We want our own aviation snips: one-handed shears for roofers and duct fitters, who cut sheet metal all day in gloves. They have to cut 1.2 mm mild steel or 0.8 mm stainless, straight or in wide curves, and take at least 30 mm per squeeze. Fitters complain about tired hands, so full-gauge steel should need no more than 250 N at the middle of the hand, anywhere along the edge. Somebody will always squeeze harder, so 400 N must do no lasting harm. I'd like the tips to open 16 mm to get over folded edges, but the grips shouldn't spread beyond 125 mm at mid-hand. The tool should reopen by itself, with no more than 10 N of that effort felt at the hand.

Shut, it goes into a pouch pocket 280 mm long, 90 mm wide and 26 mm deep, and it must stay shut there until a thumb frees it. Keep it under 450 g, with a place to tie a 4 mm safety cord. It'll work in rain and go away wet, and the joints mustn't seize. Snips that go slack come back to us, so the jaws must hold their setting, and the user should be able to take up wear with ordinary hand tools.

Plan on 200,000 a year at about €6.50 each leaving the works. We're a hand-tool works, and tooling money is tight: wherever two pieces can share a tool, they should. There's nobody to file or fit pieces by hand on the assembly line.

**Design reasoning**

**1. What the squeeze must deliver**

I take 900 N at the tips to shear 1.2 mm mild steel, to be confirmed by test cuts. With the tips 55.5 mm ahead of the bolt, that is 900 × 55.5 = 50 N·m. The 0.8 mm stainless is stronger but thinner, and shearing force rises with thickness squared, so the mild steel governs. The second load case is the 400 N squeeze, 120 mm behind the handle pivot: 48 N·m on the handles.

**2. Two levers in series**

Plain snips with one pivot are the cheapest layout. In a 280 mm tool, 55 mm goes to the jaw and 54 mm lies behind mid-hand, which leaves a 171 mm lever. 50 N·m / 0.171 m = 292 N, over the 250 N limit.

So the handles get their own pivot, 25.5 mm behind the bolt, and pull the crossed blade tails together through two tail rivets. These sit 30.3 mm from the handle pivot and 53.7 mm from the bolt. Each blade then turns about half as far as its handle. The gain is lowest when shut, where the jaw-to-handle ratio is 0.53: 50 × 0.53 / 0.12 = about 220 N.

Tail rivets only 20 mm from the handle pivot would cut the effort further. The handles would then need about 57° of travel instead of 37°, and the span would be about 155 mm, over the 125 mm limit.

**3. Where the stroke stops**

Lugs on the handle noses meet at the open end. A hook on the lower handle meets the upper handle's edge at the shut end. The jaws turn 18.4° between these stops, from 16.1 mm open to 1.6 mm of overlap at the tips.

At the open stop the edges still just cross at their root, 17 mm ahead of the bolt. For that, each root stands 1.45 mm above the blade's centre line. Roots 0.45 mm lower would part there by about 0.9 mm, and thinner sheet than that would start on the throat's run-out instead of the edge. Stopping the handles 6° earlier would keep such low roots crossed, but the tips would then open only 13.5 mm.

**4. One forging for both blades**

Each blade has a 7 mm boss on its own side of the shear plane and a 6 mm tail centred on that plane. Cut from plate, it would need stock at least 10 mm thick, with about a third of it milled away. A drop forging in 42CrMo4 gives the shape directly. The upper blade is the same forging turned over, so one die set serves both, which suits the tooling budget and the price.

The edge is a shallow arc, so the blades cross at one point that travels forward. Behind a land about 4 mm wide the inner face falls away at 10°, so the tool can follow a curve. Each land is set 0.024 mm toward the other blade at the tip, to keep the edges wiping. The lower edge has serrations 0.15 mm deep to hold the sheet.

**5. A pivot that keeps its setting**

A riveted centre is cheaper but can't take up wear. I use a bolt with an 8.93 mm shank. The lower blade turns on it. The shank runs 4.2 mm on into the upper blade, where a knurl keys it, so bolt, nut and upper blade never turn against each other.

With 400 N on the grips and the work at the throat, a tail carries about 2.1 kN and the cut about 6.2 kN, so the bolt takes 8.3 kN. Over the shank's 62.6 mm² that is 133 MPa in shear.

The locking nut is a thin one, 5 mm high. An 8 mm nut would use up the whole 26 mm of pocket depth.

**6. Folded handles, riveted through both walls**

The handles are U sections in 2 mm C45 sheet. Solid shanks of the same outline would add about 50 g each and bring the tool to about 490 g. The upper handle's eyes are raised to lap over the lower one's with 0.3 mm of play on each side.

A tail rivet held in one wall only would see 2100 N × 3.4 mm on its 4.85 mm body, about 640 MPa, and bend. So a knurled neck holds it in one wall and a set tenon in the other. Built in at both ends, with the load taken at mid-channel, it sees 2100 × 6.8 / 8 = 1785 N·mm, about 280 MPa in the 4 mm tenon. Its shoulder keeps the walls apart, so setting it cannot pinch the blade.

**7. Opening and staying shut**

A 2 mm wire torsion spring sits round a nylon bush on the handle pivot, with a leg in the back of each handle. I estimate 1.2 N at the hand when open and 6 N when shut, to be tested.

The latch turns on the upper handle and puts a 5.6 mm wide tab into the lower handle's rear-facing hook. The spring then pulls on the tab nearly in line with the latch rivet, so it cannot swing the latch out. A wave washer keeps the latch parked during work.

**8. Grips for a wet glove**

A hard polypropylene core carries the butt and the cord slot, and a soft elastomer skin covers its back and sides ahead of the butt. A horn in front of the hand stops it from sliding forward. The core runs up into the horn, which leaves at most about 4 mm of elastomer on each side of it. Barbs on the steel shank hold the core.

**Making**

- Blades: drop forge with 6° draft and 1 mm of stock on the inner face; quench and temper to 35 HRC; machine; induction-harden the edge to 56 HRC; grind and chrome plate.
- Handles: blank, fold with a 3 mm inside radius, pierce, harden to 45 HRC and blacken. Both share the U form.
- Grips: mould the core round the shank, then the skin as a second shot.
- Bolt: cold head 23MnB4, roll knurl and thread, harden, nickel plate.
- Rivets: the same steel, cold headed, plated and left unhardened so that their ends can be set cold.
- Latch: C45 strip, progressive die, hardened and nickel plated.
- Spring: wire former, then stress relief.
- Bought: lock nut, washers, wave washer and spring bush.

**Assembly**

1. Mould the grips onto the handles.
2. Lay the wave washer and latch on the upper handle and set the latch rivet.
3. Pair the oiled blades, push in the bolt and run on the nut until the end play is gone. This adjustment replaces fitting by hand.
4. Put the bush in the spring, lay both in the lower handle, close the upper handle over them and set the pivot rivet.
5. Slide in the blade tails, add the washers and set the two tail rivets.
6. Make a test cut and latch the tool.

**Check against the brief**

- Gauge and wide curves: to be tested.
- Squeeze at most 250 N: about 220 N at the tips, the worst place, plus the spring's 6 N and joint friction; to be tested.
- 400 N without lasting harm: to be tested. The tail rivets' sharp shoulders are the tightest spot, and a blade tail is estimated to yield at about 480 N. Before release the yield point of the unhardened rivet steel must be set against the 280 MPa, and the tenons thickened if the two are too close. First samples get a proof load.
- Cut of 30 mm per squeeze: met, about 34 mm in 1.2 mm sheet. The edge is 38 mm long, but at the open stop sheet of that thickness enters only to 21 mm ahead of the bolt.
- Tips open 16 mm: 16.1 mm as drawn, but not yet assured. Each 0.1 mm of surplus where the lugs meet costs about 0.25 mm at the tips. The lugs must be cut back by their tolerance, still to be worked out, and the edge roots raised so that they stay crossed.
- Span at most 125 mm: met, about 120 mm at mid-hand.
- Reopens with at most 10 N at the hand: estimated 6 N; to be tested.
- Pocket of 280 × 90 × 26 mm: met; about 254 mm long, 79 mm over the horns and 23 mm from thumb pad to bolt end.
- Stays shut until thumbed: the tab sits fully behind the hook; release in gloves to be tested.
- Under 450 g: met, 390 g.
- 4 mm cord: met, the slot is 9.4 × 5.4 mm.
- Rain: to be tested. The joints have no seals, and the black handles rely on oil.
- Holding the setting: to be tested. Wear is taken up with a 5 mm key and a 13 mm spanner.
- €6.50: not costed. The shared forging, the common handle form, the identical tail rivets and the bought small parts serve it.

The grips close to about 3 mm at the butts and can pinch, so room for a finger is missed. Before release both shanks must be bowed outward and the grips made shallower, until a gloved finger has room between the shut grips; the 16 mm opening leaves only about 5 mm of span, too little for bowing alone. How much bow and how shallow a grip suit both the span and the pocket has still to be worked out, and the model lacks this change.

Two trade-offs remain. The latch sits on one side and suits a right thumb. The tails have 0.4 mm of play on each side, so the bolt alone aligns the blades.

design.py (build123d, millimetres) builds the pieces and their assembly, and ends with product, the parts list, where each made piece names the folder of its shop programs. Its other words: bodies: what moves as one, the first standing still; joins: how the copies of a body hold; joints: a tree, each at 0 in the pose drawn; after: joints that move first; holds_by: the pair that keeps a setting, or hand, or load; flexible: thin and springy; stops: copies that meet at the end of a range; loops: pins that close a linkage; springs: their two ends; order: each copy with the way it comes from, and how far; show: about six seconds of the product at work; stands: false if it is held, hung or bolted down; set: formed after fitting; yearly: how many are made in a year; spec: the ratings, loads, sizes and flows of such a product.

FILE: design.py
"""Straight-cut compound aviation snips. Each piece lies in its own XY plane, with z across the tool."""

from functools import cache
from math import acos, atan2, degrees, radians, tan

from build123d import *


# Linkage, part closed. Blade sizes count from the centre bolt, handle and grip sizes from the handle pivot.
TILT, HEIGHT = 4.5, 42.4
PIVOT_X = 25.5  # centre bolt to handle pivot
SPREAD = 10  # each handle to the centre line
SHUT, OPEN = -17, 20  # the hook's back meets the upper handle, 79 mm over the horns; the lugs of the noses meet, with the edges still crossed
TAIL_SWING, JAW_SWING = [-4.2, 5.3], [-8.9, 9.7]  # what the linkage allows between these stops
TAIL_PIN, LATCH_PIN = Vector(28.2, 11.2), Vector(41.3, 10.7)
TAIL_EYE = Vector(PIVOT_X, 0) + TAIL_PIN.rotate(Axis.Z, SPREAD)
PIN_D, PIVOT_D, TENON_STEP, PIN_PLAY = 5, 6, 1, 0.15
KNURL = 0.08  # the straight knurls of bolt and rivets are so much larger than the holes that they are pressed into

# Blades. Outlines are corners (x, y, radius).
BLADE = [(-55.5, -2.3, 1.1), (-55.5, -6.1, 1.7), (-36, -13.8, 80), (11.8, -12, 11), (12.8, 11.6, 11), (27, 12.2, 40), (49, 9.4, 20),
         (57.8, 9.4, 6.4), (57.8, 22.5, 6.4), (44.6, 22, 1), (44.6, 26.8, 1.7), (17.5, 24.5, 35), (-2.5, 13.6, 28), (-13.1, 2.5, 10), (-35, 1.3, 110)]
BOSS_T, TAIL_T, PARTING, DRAFT, FACE_STOCK, EDGE_R = 7, 6, 2, 6, 1, 1
BLADE_T, HEAD_SEAT_D, NUT_SEAT_D = 6, 14.5, 18  # the boss is spot-faced to this thickness
HUMP = [(-60, 5.5, 0), (-19, 8.6, 5), (-7, BOSS_T, 6)]  # the jaw swells ahead of the boss
CROWN = [(-57, -5.8, 3.2), (-46, -10.1, 4.9), (-34, -12.8, 6.4), (-22, -13.6, 7.2), (-12, -13.8, 7.6), (-2, -16, 8.4)]  # x, back, height
FLANK_FOOT = [(-58, -2.6), (-45, -0.3), (-30, 1.4), (-19, 2.1), (-14.5, 2.9), (-12, 4.5), (-9.5, 7.8), (-7, 13)]
FLANK_TOP = [(-58, -11), (-45, -10.8), (-30, -8.6), (-19, -7.4), (-14, -5.6), (-10.5, -1.5), (-7.5, 5), (-5, 13)]
LAND, RELIEF = [(-58, -7.6), (-45, -5.3), (-30, -3.6), (-18, -3.3), (-12, -5.5), (-7, -10), (-3, -14.5)], 10
EDGE, BEVEL = [(-57, -3.8), (-36, -0.3), (-17, 1.45)], 75  # the cutting edge is an arc from tip to throat
EDGE_ANGLE = degrees(atan2(EDGE[-1][1] - EDGE[0][1], EDGE[-1][0] - EDGE[0][0]))
UP_BEVEL = Vector(0, -1, 0).rotate(Axis.X, -BEVEL).rotate(Axis.Z, EDGE_ANGLE)
THROAT = (-11.5, 6)  # the ground bevel runs out through the throat in an arc that ends here
SET, SET_START = 0.024, -20  # each land is set toward the other blade, by so much at the tip, so the edges wipe under pressure
TEETH, TOOTH_PITCH, TOOTH_DEPTH = 32, 1.2, 0.15  # serrations of the lower edge
RAMP_ANGLE, RAMP_START, RAMP_END = 33, 17, 26
RECESS, RECESS_DEPTH, RECESS_SLOPE = [(19.6, 22.5, 2), (25, 13.6, 2), (44, 14, 2), (44, 25, 2)], 0.9, 2.5

# Centre bolt: head diameter and socket as ISO 7380 M8 (5 mm key), thread M8 x 1. The lower blade turns on its plain shank, which
# runs on into the upper blade and is keyed there by a knurl. The self-locking nut draws it in until the blades have no end play.
BOLT_HEAD_D, BOLT_HEAD_H, SOCKET_AF, SOCKET_DEPTH, SOCKET_MOUTH_D = 14, 4, 5.1, 2.6, 7
BORE_D, SHANK_D, SHANK_L, BOLT_L, THREAD_D, PITCH = 9, 8.93, 10.2, 17.5, 8, 1
NUT_AF, NUT_H = 13, 5  # prevailing-torque nut with the sizes of DIN 936 M8 x 1

# Handles
SHEET, CHANNEL, SHANK_CHANNEL, BACK_R, SIDE_PLAY = 2, 6.8, 6.2, 3, 0.3
BACK = [(-14, 23.7, 0), (27, 23.7, 20), (49, 18.3, 25), (88, 18.3, 200), (170, 10.8, 0)]
WAIST_X, SHANK_END = (50, 58), 166
JOGGLE, JOGGLE_ANGLE, JOGGLE_START, JOGGLE_END = 1.5, 25, 10.5, 17.5
RIM = 0.1  # a cut rim stands so far proud; stops and grips allow for it
EYE_R, EYE_ROOT_R, LUG_R = 5.7, 1.5, 10
LUG_ANGLE = 180 - SPREAD - OPEN / 2 - degrees(RIM / LUG_R)  # the lugs of the two noses meet when open
NOSE = [(26.2, 26, 0), (24.6, 19.3, 1.5), (-4, 10.8, 14)]
UPPER_EDGE = [(0, 1.2, 0), (35, 0.5, 5), (47, 4.4, 3)]
HOOK_EDGE = [(0, 1, 0), (26, 0.5, 1), (28.5, -1.9, 1.5), (35.5, -2.1, 5), (44.5, 1.3, 0.5), (37.6, 1.3, 1), (37.6, 4.4, 1)]
BARBS = [(92, 4.8, 0.8), (92, 3, 0.8), (124, 3.6, 0.8), (124, 1.8, 0.8)]  # keep the grip from pulling off
SHANK_EDGE = [(61, 4.4, 10), *BARBS, (156, 0.6, 1), (159.5, 8.4, 2), (SHANK_END, 8.2, 0), (SHANK_END, 26, 0)]
WALL = CHANNEL / 2 + SHEET  # outer face of a wall
BOSS = SHEET + SIDE_PLAY  # the upper eyes are raised, to lap over the lower ones
BOSS_FACE = WALL + JOGGLE + BOSS

# Rivets and washers
HEAD_D, PIVOT_HEAD_D, HEAD_H, HEAD_R = 6.8, 8, 1.4, 0.6
WASHER_D, WASHER_BORE, WASHER_T = 10, 5.3, 1  # ISO 7089 M5, under each tail rivet's head
ACCESS_D = 7  # lets the punch through the far wall, to set the latch rivet inside the near one
WAVE_T, WAVE_GAP = 0.5, 0.7  # DIN 137 A M5, at least 0.9 high when free and squeezed into the gap

# Latch, measured along its arm
LATCH_T, LATCH_BEND_R, LATCH_ANGLE, LATCH_REACH, TAB_W = 1.2, 1.8, -39, 16, 5.6
LATCH = [(12.7, TAB_W / 2, 1), (-7.9, 9, 6.5), (-5.9, -5, 6.5), (3.3, -8.7, 1.5), (7.2, -4, 4), (12.7, -TAB_W / 2, 1)]
LATCH_RAMP, LATCH_RISE = (5.4, 9.8), 4.2  # the thumb pad stands proud of the grip's collar
LOCKED, PARKED = -54, 3
LATCH_Z = WALL + WAVE_GAP
TAB_END = -LATCH_Z - WALL  # the tab reaches across both hooks

# Torsion spring. Closing the handles winds it tighter.
WIRE, COIL_R, COIL_TURNS, COIL_PITCH = 2, 6.4, 3, 2.05
HIP, KNEE, HEEL, TOE, LEG_BEND_R = Vector(7.5, 5.2), Vector(31.5, 2.2), Vector(46, 16.7), Vector(50.5, 14.4), 4
BUSH_D, BUSH_BORE, BUSH_L = 10, 6.2, 9  # the coil's arbor, on the pivot rivet
LEG_START = degrees(atan2(HIP.Y, HIP.X) + acos(COIL_R / HIP.length))  # where a leg leaves the coil
COIL_WRAP = 360 * (COIL_TURNS + 1) - 2 * (LEG_START + SPREAD)
COIL_H = COIL_PITCH * COIL_WRAP / 360

# Grips: a hard PP core that runs up into the horn
# Rows are x, inner face, back, half thickness.
GRIP = [(48, 0.9, 21.9, 9.5), (66, 1.2, 21.8, 9.3), (85, 1.5, 21.6, 9.1), (108, 1.1, 20.5, 8.8), (130, 0, 18.6, 8.5), (148, -1.1, 16.7, 8.2), (166, -2.4, 14, 7.6)]
BUTT = [(152, -1.5, 16.8, 8.2), (158, -2.4, 15.8, 7.8), (164, -2.9, 14.2, 7.1), (169, -2.6, 11.8, 5.8), (172, -0.8, 9.3, 4.2), (173.6, 2.6, 6.2, 1.8)]
PAD_H, SKIN_T, GRIP_DRAFT = 0.8, 1.5, 2
MOUTH, MOUTH_LEAN, COLLAR_W, COLLAR_R, CORE_SETBACK = 61.3, 26, 7, 1, 2.5
GROOVE_W, GROOVE_DEPTH = 1, 0.6
PAD = [(55, 15.8), (83.5, 14.3), (87.3, 9.3), (146.3, 6.7), (148.8, 9.3), (155.2, 9.1), (163, 30), (50, 30)]
STRIP = [(81, -6), (87, 7.3), (147.5, 4.7), (150, 7.7), (165, 7.4), (165, -6)]  # bare core along the inner face
BUTT_AT, BUTT_LEAN = 155.4, -22
RIB_AT, RIB_STEP, RIBS, RIB_W, RIB_LEAN = Vector(141, 9.9), Vector(-12.2, 0.65), 5, 4.8, 17
SLOT = [(158.6, 1.2, 1.5), (168, 1.2, 2.5), (168, 6.6, 2.5), (161.2, 6.6, 2.5), (158.6, 3.6, 1.5)]
CORD_GROOVE, CORD_GROOVE_R, SLOT_DRAFT = Vector(165, 3.9, 7), 4, 3
UPPER_HORN = [(16.5, 63, 83, 8.1), (19, 61.2, 82, 7.2), (22, 59.8, 78, 6.1), (25, 61.2, 72.8, 5.2), (29, 64.5, 71.2, 4.4),
              (33, 67.2, 72, 3.8), (36, 69.6, 73.4, 3.1), (37.5, 71.1, 72.9, 1.6)]
LOWER_HORN = [(16.5, 64, 89, 8), (19, 64.5, 88.5, 7.1), (22, 66.5, 86.5, 6.1), (25, 71, 83.3, 5.2), (29, 73.5, 81.6, 4.4),
              (33, 74.4, 80.5, 3.8), (36, 74.8, 79.7, 3.2), (37, 75.8, 78.6, 2)]


def path(corners, close=False):
    """A polyline through corners (x, y) or (x, y, radius), each rounded by its radius."""
    points, ends, edges = [Vector(*c[:2]) for c in corners], [], []
    for k, (p, corner) in enumerate(zip(points, corners)):
        back, on = (points[k - 1] - p).normalized(), (points[(k + 1) % len(points)] - p).normalized()
        leg = corner[2] / tan(radians(back.get_angle(on)) / 2) if any(corner[2:]) else 0
        ends.append((p + back * leg, p + on * leg))
    for k, (start, end) in enumerate(ends):
        if start != end:
            edges.append(Edge.make_tangent_arc(start, points[k] - start, end))
        if close or k + 1 < len(ends):
            edges.append(Edge.make_line(end, ends[(k + 1) % len(ends)][0]))
    return Wire(edges)


def outline(corners, plane=Plane.XY):
    """The face inside corners, lying in plane."""
    face = Face(path(corners, close=True))
    return plane * (face if face.normal_at().Z > 0 else Face(path(corners[::-1], close=True)))


def mirrored(corners):
    """Corners, followed by their image in the first axis."""
    return [*corners, *((x, -y, *radius) for x, y, *radius in corners[::-1])]


def upright(angle):
    """The plane that holds z and the direction at angle to x."""
    return Plane.XZ.rotated((0, 0, angle))


def polar(radius, angle):
    return tuple(Vector(radius, 0).rotate(Axis.Z, angle))[:2]


def curved_face(points, corners, z=0):
    """A level face with one side curved through points."""
    points = [Vector(*p, z) for p in points]
    rest = Wire.make_polygon([points[-1], *(Vector(*c, z) for c in corners), points[0]], close=False)
    return Face(Wire([Edge.make_spline(points, parameters=list(range(len(points)))), *rest.edges()]))


@cache
def make_forging():
    """Both blades as forged, with stock on the inner face (z = 0) and along the edge."""
    half, top = TAIL_T / 2, HUMP[1][1]
    ramp = [(-70, -FACE_STOCK), (RAMP_START + 1, -FACE_STOCK, 4), (RAMP_END - 1, -half, 4), (70, -half), (70, half),
            (RAMP_END, half, 4), (RAMP_START, BOSS_T, 4), (8, BOSS_T), (2, top + 1), (-70, top + 1)]
    with BuildPart() as forging:
        plan = outline(BLADE, Plane.XY.offset(PARTING))
        extrude(plan, amount=top - PARTING, taper=DRAFT)
        mirror(about=Plane.XY.offset(PARTING))
        extrude(outline([*HUMP, (70, BOSS_T), (70, -top), (-60, -top)], Plane.XZ), amount=40, both=True, mode=Mode.INTERSECT)
        extrude(outline(ramp, upright(RAMP_ANGLE)), amount=70, both=True, mode=Mode.INTERSECT)  # brings the tail onto the middle plane
        sides = [e for f in forging.faces() if abs(f.normal_at().Z) < 0.2 for e in f.edges()]
        fillet([e for e in sides if sides.count(e) == 1], EDGE_R)
        # the jaw's crowned back, and the flank that leads the cut strip past the boss
        arcs = [Edge.make_bezier((x, y, PARTING + 0.3), (x, y + 0.6, h), (x, y + 2, h + 0.3), (x, 16, h)) for x, y, h in CROWN]
        loft([Face(Wire([a, *Wire.make_polygon([a @ 1, a @ 1 + (0, 0, 9), a @ 0 + (0, -5, 15), a @ 0 + (0, -5, 0), a @ 0], close=False).edges()])) for a in arcs], mode=Mode.SUBTRACT)
        loft([curved_face(side, [(-58, 13)], z) for side, z in ((FLANK_FOOT, PARTING + 0.3), (FLANK_TOP, top))], ruled=True, mode=Mode.SUBTRACT)
        # the inner face falls away behind the land, to let the tool follow a curve
        behind_land = curved_face(LAND, [(-3, -30), (-58, -30)])
        extrude(behind_land, amount=14, dir=Vector(0, -1, 0).rotate(Axis.X, -RELIEF), mode=Mode.SUBTRACT)
        extrude(behind_land, amount=2 * FACE_STOCK, dir=Vector(0, 0, -1).rotate(Axis.X, 2 * DRAFT), mode=Mode.SUBTRACT)
        # a recess on each side of the tail, running out toward the shoulder
        recess = Solid.extrude_taper(outline(RECESS, Plane.XY.offset(-half - 0.3)), (0, 0, RECESS_DEPTH + 0.3), 45)
        recess = recess.rotate(Axis((RECESS[0][0], 0, -half), (0, 1, 0)), RECESS_SLOPE)
        add([recess, recess.mirror(Plane.XY)], mode=Mode.SUBTRACT)
    return forging.part


def cutting_edge(teeth=0):
    """The edge from tip to throat: an arc, or serrations along it."""
    arc = Edge.make_three_point_arc(*EDGE)
    points = [arc.position_at(k * TOOTH_PITCH / 2, PositionMode.LENGTH) - (0, k % 2 * TOOTH_DEPTH) for k in range(2 * teeth + 1)]
    return Wire.make_polygon([*points, EDGE[-1]], close=False) if teeth else Wire([arc])


def run_out(end):
    return Edge.make_tangent_arc(EDGE[-1], cutting_edge() % 1, end)


def make_blade(bore, seat, teeth=0):
    with BuildPart() as blade:
        add(make_forging())
        extrude(outline([(-10, 0), (RAMP_START, 0, FACE_STOCK), (RAMP_START, -5), (-10, -5)], upright(RAMP_ANGLE)), amount=70, both=True, mode=Mode.SUBTRACT)  # bearing face
        extrude(outline([(EDGE[0][0], -SET), (SET_START, 0), (0, 0), (0, -5), (EDGE[0][0], -5)], Plane.XZ), amount=20, both=True, mode=Mode.SUBTRACT)  # land, with its set
        beyond = Wire.make_polygon([THROAT, (EDGE[0][0], THROAT[1]), EDGE[0]], close=False)
        extrude(Face(Wire([*cutting_edge(teeth).edges(), run_out(THROAT), *beyond.edges()])), amount=BLADE_T, dir=UP_BEVEL, both=True, mode=Mode.SUBTRACT)
        with Locations((0, 0, BOSS_T)):
            CounterBoreHole(bore / 2, seat / 2, BOSS_T - BLADE_T)
        with Locations(TAIL_EYE):
            Hole(PIN_D / 2)
    return blade.part


def make_lower_blade():
    return make_blade(BORE_D, HEAD_SEAT_D, TEETH)


def make_upper_blade():
    return make_blade(SHANK_D - KNURL, NUT_SEAT_D)


def bolt_crown():
    return Edge.make_three_point_arc((4.2, BOLT_HEAD_H), (6, 2.8), (BOLT_HEAD_D / 2, 1))


def socket_hollow():
    """What is round in the socket: its pointed floor and countersunk mouth."""
    bore, floor = SOCKET_AF / 2 - 0.1, BOLT_HEAD_H - SOCKET_DEPTH
    return [(0, floor - 0.8), (bore, floor), (bore, BOLT_HEAD_H - 0.5), (SOCKET_MOUTH_D / 2, BOLT_HEAD_H)]


def make_centre_bolt():
    rim, shank, tip = BOLT_HEAD_D / 2, SHANK_D / 2, THREAD_D / 2
    with BuildPart() as bolt:
        with BuildSketch(Plane.XZ):
            with BuildLine():
                Polyline(bolt_crown() @ 0, (0, BOLT_HEAD_H), (0, -BOLT_L), (tip - 0.6, -BOLT_L), (tip, 0.6 - BOLT_L), (tip, -SHANK_L - 0.4), (shank, -SHANK_L), (shank, 0), (rim, 0), bolt_crown() @ 1)
                add(bolt_crown())
            make_face()
        revolve(axis=Axis.Z)
        with BuildSketch(Plane.XY.offset(BOLT_HEAD_H)):
            RegularPolygon(SOCKET_AF / 2, 6, major_radius=False)
        extrude(amount=-SOCKET_DEPTH, mode=Mode.SUBTRACT)
        revolve(outline([*socket_hollow(), (0, BOLT_HEAD_H)], Plane.XZ), Axis.Z, mode=Mode.SUBTRACT)
    return bolt.part


def make_lock_nut():
    with BuildPart() as nut:
        with BuildSketch():
            RegularPolygon(NUT_AF / 2, 6, major_radius=False)
        extrude(amount=NUT_H)
        revolve(outline([(THREAD_D / 2, 0), (NUT_AF / 2, 0), (NUT_AF / 2 + 2, 1.2), (NUT_AF / 2 + 2, NUT_H - 1.2), (NUT_AF / 2, NUT_H), (THREAD_D / 2, NUT_H)], Plane.XZ), Axis.Z, mode=Mode.INTERSECT)
    return nut.part


@cache
def handle_form(out, boss):
    """What a handle's sheet lies round: its inside (out = 0) or its outside (out = SHEET), before trimming."""
    wide, narrow, nose = CHANNEL / 2 + out, SHANK_CHANNEL / 2 + out, CHANNEL / 2 + JOGGLE + out
    start, end = BACK[0][0], BACK[-1][0]
    side = outline([*((x, y - SHEET + out, r) for x, y, r in BACK), (end, -12), (start, -12)])
    with BuildPart() as cheeks:
        lag = out * JOGGLE / (JOGGLE_END - JOGGLE_START) / 2
        steps = [(-30, nose), (JOGGLE_START + lag, nose, 3 + out), (JOGGLE_END + lag, wide, 5 - out), (JOGGLE_END + 2, wide)]
        extrude(outline(mirrored(steps), upright(JOGGLE_ANGLE)), amount=40, both=True)
        extrude(side, amount=nose + 1, both=True, mode=Mode.INTERSECT)
    with BuildPart() as form:
        extrude(side, amount=wide + 1, both=True)
        extrude(outline(mirrored([(start, wide), (WAIST_X[0], wide, 30), (WAIST_X[1], narrow, 30), (end, narrow)]), Plane.XZ), amount=40, both=True, mode=Mode.INTERSECT)
        back = [e for f in form.faces() if f.normal_at().Y > 0.9 for e in f.edges()]
        fillet([e for e in back if back.count(e) == 1 and abs(e.center().Z) > 1], BACK_R + out)
        add(cheeks.part)
        if boss:
            top = EYE_R + 0.3 + out * tan(radians(22.5))
            dome = mirrored([(0, nose + boss), (top, nose + boss, 0.5 + out), (top + boss + 1, nose - 1)])
            revolve(outline(dome, Plane.XZ), Axis.Z, 180)
            for turn in (0, 180):
                extrude(outline(dome, upright(turn)), amount=12, dir=(0, -1, 0))
    return form.part


def handle_side(edge, rim):
    """A handle's outline from the side, with the given inner edge."""
    with BuildSketch() as side:
        add(outline([*NOSE, (*polar(LUG_R, LUG_ANGLE), 0.6), (*polar(EYE_R / 2, LUG_ANGLE), 0), *edge, *SHANK_EDGE]))
        Circle(EYE_R)
        fillet(side.vertices().sort_by_distance((EYE_R, 0, 0))[0], EYE_ROOT_R)
        if rim:
            offset(amount=rim)
    return side.sketch


def handle_holes(upper):
    """Place, and diameter in the wall at +z and at -z. A rivet's shoulder bears on the wall with the smaller hole."""
    pin = (PIN_D, PIN_D - TENON_STEP)
    if upper:
        return [(Vector(), PIVOT_D, PIVOT_D - TENON_STEP), (TAIL_PIN, *pin), (LATCH_PIN, PIN_D - TENON_STEP, ACCESS_D)]
    return [(Vector(), PIVOT_D, PIVOT_D), (TAIL_PIN, *pin)]


@cache
def make_handle(upper, rim=0):
    with BuildPart() as handle:
        add(handle_form(SHEET, BOSS * upper))
        add(handle_form(0, BOSS * upper), mode=Mode.SUBTRACT)
        extrude(handle_side(UPPER_EDGE if upper else HOOK_EDGE, rim), amount=BOSS_FACE + 1, both=True, mode=Mode.INTERSECT)
        for at, near, far in handle_holes(upper):
            for d, way in ((near, 1), (far, -1)):
                with BuildSketch(), Locations(at):
                    Circle(d / 2)
                extrude(amount=way * (BOSS_FACE + 1), mode=Mode.SUBTRACT)
    return handle.part


def make_upper_handle():
    return make_handle(True)


def make_lower_handle():
    return make_handle(False)  # its eyes are flat, since a dish would lock in the U die


# Hole, head, grip and knurled neck. Pivot and tail rivets are fast in both walls: by the neck in one, by the set tenon in the other.
# The latch rivet is set in the near wall alone, so its short body alone gives the wave washer its gap.
RIVETS = {"pivot": (PIVOT_D, PIVOT_HEAD_D, 2 * BOSS_FACE, SHEET), "tail": (PIN_D, HEAD_D, 2 * WALL + WASHER_T, WASHER_T + SHEET),
          "latch": (PIN_D, HEAD_D, LATCH_T + WAVE_GAP + SHEET, 0)}


def rivet_shank(hole, grip, neck):
    """A rivet's profile from under its head to its shoulder."""
    knurl, body = (hole + KNURL) / 2, (hole - PIN_PLAY) / 2
    return [*([(knurl, 0), (knurl, 0.3 - neck)] if neck else []), (body, -neck), (body, SHEET - grip)]


def make_rivet(hole, head, grip, neck):
    """A shoulder rivet as set, with the underside of its head at z = 0."""
    tenon = (hole - TENON_STEP) / 2
    with BuildPart() as rivet:
        revolve(outline([(0, HEAD_H), (head / 2, HEAD_H, HEAD_R), (head / 2, 0), *rivet_shank(hole, grip, neck), (tenon, SHEET - grip), (tenon, -grip),
                         (head / 2, -grip), (head / 2, -grip - HEAD_H, HEAD_R), (0, -grip - HEAD_H)], Plane.XZ), Axis.Z)
    return rivet.part


def make_pivot_rivet():
    return make_rivet(*RIVETS["pivot"])


def make_tail_rivet():
    return make_rivet(*RIVETS["tail"])


def make_latch_rivet():
    return make_rivet(*RIVETS["latch"])


def ring(outside, bore, height):
    with BuildPart() as part:
        with BuildSketch():
            Circle(outside / 2)
            Circle(bore / 2, mode=Mode.SUBTRACT)
        extrude(amount=height)
    return part.part


def make_washer():
    return ring(WASHER_D, WASHER_BORE, WASHER_T)


def make_wave_washer():
    return ring(WASHER_D, WASHER_BORE, WAVE_T)  # it is curved, and presses on handle and latch; drawn flat


def make_spring_bush():
    return ring(BUSH_D, BUSH_BORE, BUSH_L)


def latch_plan():
    return outline([(LATCH_REACH + 1, TAB_W / 2), *LATCH, (LATCH_REACH + 1, -TAB_W / 2)])

def make_latch():
    t, r, (foot, top) = LATCH_T, LATCH_BEND_R, LATCH_RAMP
    lag = t * tan(atan2(LATCH_RISE, top - foot) / 2)
    upper = [(-10, t), (foot, t, r), (top, LATCH_RISE + t, r + t), (LATCH_REACH, LATCH_RISE + t, r + t), (LATCH_REACH, TAB_END)]
    lower = [(LATCH_REACH - t, TAB_END), (LATCH_REACH - t, LATCH_RISE, r), (top + lag, LATCH_RISE, r), (foot + lag, 0, r + t), (-10, 0)]
    with BuildPart() as latch:
        extrude(outline(upper + lower, Plane.XZ), amount=12, both=True)
        extrude(latch_plan(), amount=15, both=True, mode=Mode.INTERSECT)
        Hole(PIN_D / 2)
    return latch.part


def spring_leg():
    """The upper leg. It passes under the blade's tail, between the handle's walls, and its heel is seated in the back of the channel."""
    with BuildLine() as leg:
        FilletPolyline((*polar(COIL_R, LEG_START), COIL_H / 2), HIP + (0, 0, COIL_H / 2), KNEE, HEEL, TOE, radius=LEG_BEND_R)
    return leg.wire().rotate(Axis.Z, SPREAD)


def make_spring():
    leg = spring_leg()
    coil = Edge.make_helix(COIL_PITCH, COIL_H, COIL_R, (0, 0, -COIL_H / 2), lefthand=True).rotate(Axis.Z, -LEG_START - SPREAD)
    wire = Wire([*leg.rotate(Axis.X, 180).edges(), coil, *leg.edges()])
    with BuildPart() as spring:
        with BuildSketch(Plane(wire @ 0, z_dir=wire % 0)):
            Circle(WIRE / 2)
        sweep(path=wire)
    return spring.part


def half_body(sections):
    """A smooth body above z = 0. Each section is the control points of its curve."""
    return Solid.make_loft([Wire([Edge.make_bezier(*s), Edge.make_line(s[-1], s[0])]) for s in sections])


def grip_body(rows, grow=0):
    """Half a grip: nearly square at the inner face, round at the back."""
    shape = [(0, 0), (0, 1.25), (0.1, 1.1), (0.65, 1.05), (1, 0.95), (1, 0)]
    return half_body([[(x, y0 - grow + u * (y1 - y0 + 2 * grow), v * (h + grow)) for u, v in shape] for x, y0, y1, h in rows])


def horn_body(rows):
    """Half a horn. Rows are y, front, rear, half thickness."""
    shape = [(0, 0), (0, 1), (0.3, 1.1), (0.7, 1.1), (1, 1), (1, 0)]
    return half_body([[(x0 + u * (x1 - x0), y, v * h) for u, v in shape] for y, x0, x1, h in rows])


def horn_stub(upper):
    """Half the hard stub inside a horn: a skin short of its front and rear, and half as thick."""
    return horn_body([(y, x0 + SKIN_T, x1 - SKIN_T, h / 2) for y, x0, x1, h in (UPPER_HORN if upper else LOWER_HORN)[:-2]])


def across(x, lean):
    """The ends of a line across the grip that passes x at y = 0 and leans forward by lean."""
    return [(x - y * tan(radians(lean)), y) for y in (-12, 30)]


def zone(corners, taper=GRIP_DRAFT):
    """The drafted room above an outline in the grip's side view."""
    return Solid.extrude_taper(outline(corners), (0, 0, 12), taper)


def behind(x, lean):
    return zone([*across(x, lean), (180, 30), (180, -12)])


def band(front, rear):
    return zone(across(front, MOUTH_LEAN) + across(rear, MOUTH_LEAN)[::-1])


def under_skin():
    return grip_body(GRIP, -SKIN_T) & behind(MOUTH + CORE_SETBACK, MOUTH_LEAN)


@cache
def core_half(upper):
    with BuildPart() as butt:
        add(grip_body(BUTT))
        add(behind(BUTT_AT, BUTT_LEAN), mode=Mode.INTERSECT)
    with BuildPart() as core:
        add(grip_body(GRIP) & zone(STRIP))
        add([under_skin(), horn_stub(upper)])
        add(behind(BUTT_AT, BUTT_LEAN), mode=Mode.SUBTRACT)
        add(butt.part)
        extrude(outline(SLOT), amount=10, taper=-SLOT_DRAFT, mode=Mode.SUBTRACT)
        with BuildSketch(Plane(CORD_GROOVE, z_dir=(1, 0, -0.2))):
            Circle(CORD_GROOVE_R)
        extrude(amount=12, mode=Mode.SUBTRACT)
    return core.part


@cache
def skin_half(upper):
    """Half a skin, still solid where the core lies under it."""
    lean = Vector(tan(radians(RIB_LEAN)), 1) * 25
    with BuildPart() as pad:
        add(zone(PAD))
        with Locations([RIB_AT + RIB_STEP * k for k in range(RIBS)]):
            add(zone([(0, 0), (RIB_W, 0), (RIB_W + lean.X, lean.Y), (lean.X, lean.Y)], -GRIP_DRAFT), mode=Mode.SUBTRACT)
        add(grip_body(GRIP, PAD_H), mode=Mode.INTERSECT)
    with BuildPart() as collar:
        add(grip_body(GRIP, PAD_H) & band(MOUTH, MOUTH + COLLAR_W))
        mouth = collar.faces().sort_by(Axis((0, 0, 0), polar(1, MOUTH_LEAN)))[0]
        fillet(mouth.edges().filter_by(lambda e: e.center().Z > 1), COLLAR_R)
    with BuildPart() as skin:
        add([grip_body(GRIP), pad.part])
        add(behind(MOUTH + COLLAR_W + GROOVE_W, MOUTH_LEAN), mode=Mode.INTERSECT)
        add([zone(STRIP), behind(BUTT_AT, BUTT_LEAN)], mode=Mode.SUBTRACT)
        add(grip_body(GRIP, -GROOVE_DEPTH) & band(MOUTH + 1, MOUTH + 2 * COLLAR_W))  # the groove's floor
        add(collar.part)
        add(horn_body(UPPER_HORN if upper else LOWER_HORN))
    return skin.part


def make_core(upper):
    with BuildPart() as core:
        add(core_half(upper))
        mirror(about=Plane.XY)
        add(make_handle(upper, RIM), mode=Mode.SUBTRACT)
    return core.part


def make_upper_core():
    return make_core(True)


def make_lower_core():
    return make_core(False)


def make_skin(upper):
    with BuildPart() as skin:
        add(skin_half(upper))
        add([under_skin(), horn_stub(upper)], mode=Mode.SUBTRACT)
        mirror(about=Plane.XY)
        add(make_handle(upper, RIM), mode=Mode.SUBTRACT)
    return skin.part


def make_upper_skin():
    return make_skin(True)


def make_lower_skin():
    return make_skin(False)


TOOL = Pos(Z=HEIGHT) * Rot(X=90) * Rot(Z=TILT)
PIVOT = TOOL * Pos(PIVOT_X, 0)
UPPER, LOWER = PIVOT * Rot(Z=SPREAD), PIVOT * Rot(X=180) * Rot(Z=SPREAD)

if __name__ == "__main__":
    tail_rivet, washer = make_tail_rivet(), make_washer()
    assembly = Compound(children=[
        TOOL * make_lower_blade(),  # Lower blade-1
        TOOL * Rot(X=180) * make_upper_blade(),  # Upper blade-1
        TOOL * Pos(Z=BLADE_T) * make_centre_bolt(),  # Centre bolt-1
        TOOL * Pos(Z=-BLADE_T - NUT_H) * make_lock_nut(),  # Lock nut-1
        UPPER * make_upper_handle(),  # Upper handle-1
        LOWER * make_lower_handle(),  # Lower handle-1
        UPPER * make_upper_core(),  # Upper grip core-1
        LOWER * make_lower_core(),  # Lower grip core-1
        UPPER * make_upper_skin(),  # Upper grip skin-1
        LOWER * make_lower_skin(),  # Lower grip skin-1
        PIVOT * make_spring(),  # Spring-1
        PIVOT * Pos(Z=-BUSH_L / 2) * make_spring_bush(),  # Spring bush-1
        PIVOT * Pos(Z=BOSS_FACE) * make_pivot_rivet(),  # Pivot rivet-1
        *[side * Pos(TAIL_PIN) * Pos(Z=WALL) * washer for side in (UPPER, LOWER)],  # Washer
        *[side * Pos(TAIL_PIN) * Pos(Z=WALL + WASHER_T) * tail_rivet for side in (UPPER, LOWER)],  # Tail rivet
        UPPER * Pos(LATCH_PIN) * Pos(Z=WALL) * make_wave_washer(),  # Wave washer-1
        UPPER * Pos(LATCH_PIN) * Pos(Z=LATCH_Z) * Rot(Z=LATCH_ANGLE) * make_latch(),  # Latch-1
        UPPER * Pos(LATCH_PIN) * Pos(Z=LATCH_Z + LATCH_T) * make_latch_rivet(),  # Latch rivet-1
    ])


def at(place, point=Vector()):
    return list((place * Pos(point)).position)


def way(place, direction):
    return list(Vector(at(place, direction)) - place.position)


NEAR, FAR = [0, -1, 0], [0, 1, 0]

product = {
    "name": "Compound aviation snips, straight cut",
    "yearly": 200000,
    "pieces": {
        "Lower blade": {"folder": "lower_blade", "material": "alloy steel 42CrMo4", "finish": "satin chrome"},
        "Upper blade": {"folder": "upper_blade", "material": "alloy steel 42CrMo4", "finish": "satin chrome"},
        "Centre bolt": {"folder": "centre_bolt", "material": "bolt steel 23MnB4", "finish": "nickel",
                        "threads": [{"male": True, "d": THREAD_D, "pitch": PITCH, "from": [0, 0, -BOLT_L], "to": [0, 0, -SHANK_L - 1.5 * PITCH]}]},
        "Lock nut": {"bought": "all-metal self-locking thin nut M8x1, centre lock, 13 across flats, 5 high", "material": "steel", "finish": "zinc steel", "grams": 4,
                     "threads": [{"male": False, "d": THREAD_D, "pitch": PITCH, "from": [0, 0, 0], "to": [0, 0, NUT_H]}]},
        "Upper handle": {"folder": "upper_handle", "material": "steel C45", "finish": "blackened steel"},
        "Lower handle": {"folder": "lower_handle", "material": "steel C45", "finish": "blackened steel"},
        "Upper grip core": {"folder": "upper_core", "material": "PP", "finish": "#ece33f plastic"},
        "Lower grip core": {"folder": "lower_core", "material": "PP", "finish": "#ece33f plastic"},
        "Upper grip skin": {"folder": "upper_skin", "material": "TPE", "finish": "#d8202f plastic"},
        "Lower grip skin": {"folder": "lower_skin", "material": "TPE", "finish": "#d8202f plastic"},
        "Spring": {"folder": "spring", "material": "spring steel", "finish": "blackened steel", "flexible": True},
        "Spring bush": {"bought": "round spacer M6 x 9, bore 6.2, outside 10, nylon", "material": "PA6", "finish": "black plastic", "grams": 0.5},
        # the rivets are headed from annealed wire and stay unhardened, so that their ends can be set cold
        "Pivot rivet": {"folder": "pivot_rivet", "material": "bolt steel 23MnB4", "finish": "nickel", "set": True},
        "Tail rivet": {"folder": "tail_rivet", "material": "bolt steel 23MnB4", "finish": "nickel", "set": True},
        "Latch rivet": {"folder": "latch_rivet", "material": "bolt steel 23MnB4", "finish": "nickel", "set": True},
        "Latch": {"folder": "latch", "material": "steel C45", "finish": "nickel"},
        "Washer": {"bought": "ISO7089 M5", "finish": "blackened steel"},
        "Wave washer": {"bought": "DIN137 M5"},
    },
    "bodies": {
        # the spring is listed with the lower handle, but its upper leg turns with the upper one
        "lower handle": ["Lower handle-1", "Lower grip core-1", "Lower grip skin-1", "Tail rivet-2", "Washer-2", "Spring-1", "Spring bush-1"],
        "upper handle": ["Upper handle-1", "Upper grip core-1", "Upper grip skin-1", "Pivot rivet-1", "Tail rivet-1", "Washer-1", "Latch rivet-1", "Wave washer-1"],
        "upper blade": ["Upper blade-1", "Centre bolt-1", "Lock nut-1"],
        "lower blade": ["Lower blade-1"],
        "latch": ["Latch-1"],
    },
    "joins": [
        ["Upper grip core-1", "Upper handle-1", "overmould"], ["Upper grip skin-1", "Upper grip core-1", "overmould"],
        ["Lower grip core-1", "Lower handle-1", "overmould"], ["Lower grip skin-1", "Lower grip core-1", "overmould"],
        ["Centre bolt-1", "Upper blade-1", "press"], ["Pivot rivet-1", "Upper handle-1", "press"],
        ["Tail rivet-1", "Upper handle-1", "press"], ["Tail rivet-2", "Lower handle-1", "press"],
        ["Pivot rivet-1", "Upper handle-1", "stake"], ["Latch rivet-1", "Upper handle-1", "stake"],
        ["Tail rivet-1", "Upper handle-1", "stake"], ["Tail rivet-2", "Lower handle-1", "stake"],
    ],
    "joints": [
        {"name": "handles", "type": "hinge", "on": "lower handle", "moves": "upper handle", "at": at(PIVOT), "axis": NEAR, "range": [SHUT, OPEN],
         "holds_by": "hand"},  # against the spring; let go, the handles open to their stop unless latched
        {"name": "lower tail", "type": "hinge", "on": "lower handle", "moves": "upper blade", "at": at(LOWER, TAIL_PIN), "axis": NEAR, "range": TAIL_SWING},
        {"name": "jaws", "type": "hinge", "on": "upper blade", "moves": "lower blade", "at": at(TOOL), "axis": NEAR, "range": JAW_SWING},
        {"name": "latch", "type": "hinge", "on": "upper handle", "moves": "latch", "at": at(UPPER, LATCH_PIN), "axis": NEAR, "range": [LOCKED, PARKED],
         "after": {"handles": SHUT}, "holds_by": ["Wave washer-1", "Latch-1"]},
    ],
    "loops": [{"between": ["lower blade", "upper handle"], "at": at(UPPER, TAIL_PIN), "axis": NEAR}],
    "stops": [
        {"joint": "handles", "at": SHUT, "between": ["Upper handle-1", "Lower handle-1"]},
        {"joint": "handles", "at": OPEN, "between": ["Upper handle-1", "Lower handle-1"]},
        {"joint": "latch", "at": LOCKED, "between": ["Latch-1", "Lower handle-1"]},
        {"joint": "latch", "at": PARKED, "between": ["Latch-1", "Upper handle-1"]},
    ],
    "springs": [{"copy": "Spring-1", "from": ["lower handle", at(LOWER, TOE)], "to": ["upper handle", at(UPPER, TOE)]}],
    "order": [
        # cores and skins are not pushed on but moulded in place, round the barbed shanks
        {"group": "upper handle", "steps": [
            {"put": ["Upper handle-1"]},
            {"put": ["Upper grip core-1"], "from": way(UPPER, (1, 0, 0)), "travel": 130},
            {"put": ["Upper grip skin-1"], "from": way(UPPER, (1, 0, 0)), "travel": 130},
            {"put": ["Wave washer-1"], "from": NEAR, "travel": 20},
            {"put": ["Latch-1"], "from": NEAR, "travel": 25},
            {"put": ["Latch rivet-1"], "from": NEAR, "travel": 25}]},
        {"group": "lower handle", "steps": [
            {"put": ["Lower handle-1"]},
            {"put": ["Lower grip core-1"], "from": way(LOWER, (1, 0, 0)), "travel": 130},
            {"put": ["Lower grip skin-1"], "from": way(LOWER, (1, 0, 0)), "travel": 130}]},
        {"group": "spring", "steps": [
            {"put": ["Spring-1"]},
            {"put": ["Spring bush-1"], "from": NEAR, "travel": 15}]},
        {"group": "blades", "steps": [
            {"put": ["Upper blade-1"]},
            {"put": ["Lower blade-1"], "from": NEAR, "travel": 20},
            {"put": ["Centre bolt-1"], "from": NEAR, "travel": 25},
            {"put": ["Lock nut-1"], "from": FAR, "travel": 15}]},
        {"put": ["@lower handle"]},
        {"put": ["@spring"], "from": way(LOWER, (0, -1, 0)), "travel": 40},
        {"put": ["@upper handle"], "from": way(UPPER, (1, 1, 0)), "travel": 50},
        {"put": ["Pivot rivet-1"], "from": NEAR, "travel": 30},
        {"put": ["@blades"], "from": way(TOOL, (-1, 0, 0)), "travel": 50},
        {"put": ["Washer-1"], "from": NEAR, "travel": 15},
        {"put": ["Tail rivet-1"], "from": NEAR, "travel": 25},
        {"put": ["Washer-2"], "from": FAR, "travel": 15},
        {"put": ["Tail rivet-2"], "from": FAR, "travel": 25},
    ],
    "show": [
        {"move": {"handles": OPEN}, "seconds": 0.8}, {"move": {"handles": SHUT}, "seconds": 1},
        {"move": {"handles": OPEN}, "seconds": 0.8}, {"move": {"handles": SHUT}, "seconds": 1},
        {"move": {"latch": LOCKED}, "seconds": 0.9}, {"move": {"latch": 0}, "seconds": 0.9},
        {"move": {"handles": 0}, "seconds": 0.6},
    ],
    "stands": False,
    "spec": {"size": [254, 22, None], "grams": 390,
             "work": [{"drive": "handles", "by": "hand", "out": "jaws", "travel": 18.3, "newtons": 50000}],  # N mm: 1.2 mm mild steel, cut at the tips
             "loads": [{"joint": "handles", "newtons": 400},
                       {"on": "Upper grip skin-1", "newtons": 400, "way": way(UPPER, (0, -1, 0)), "at": at(UPPER, Vector(120, 20))}]},
}
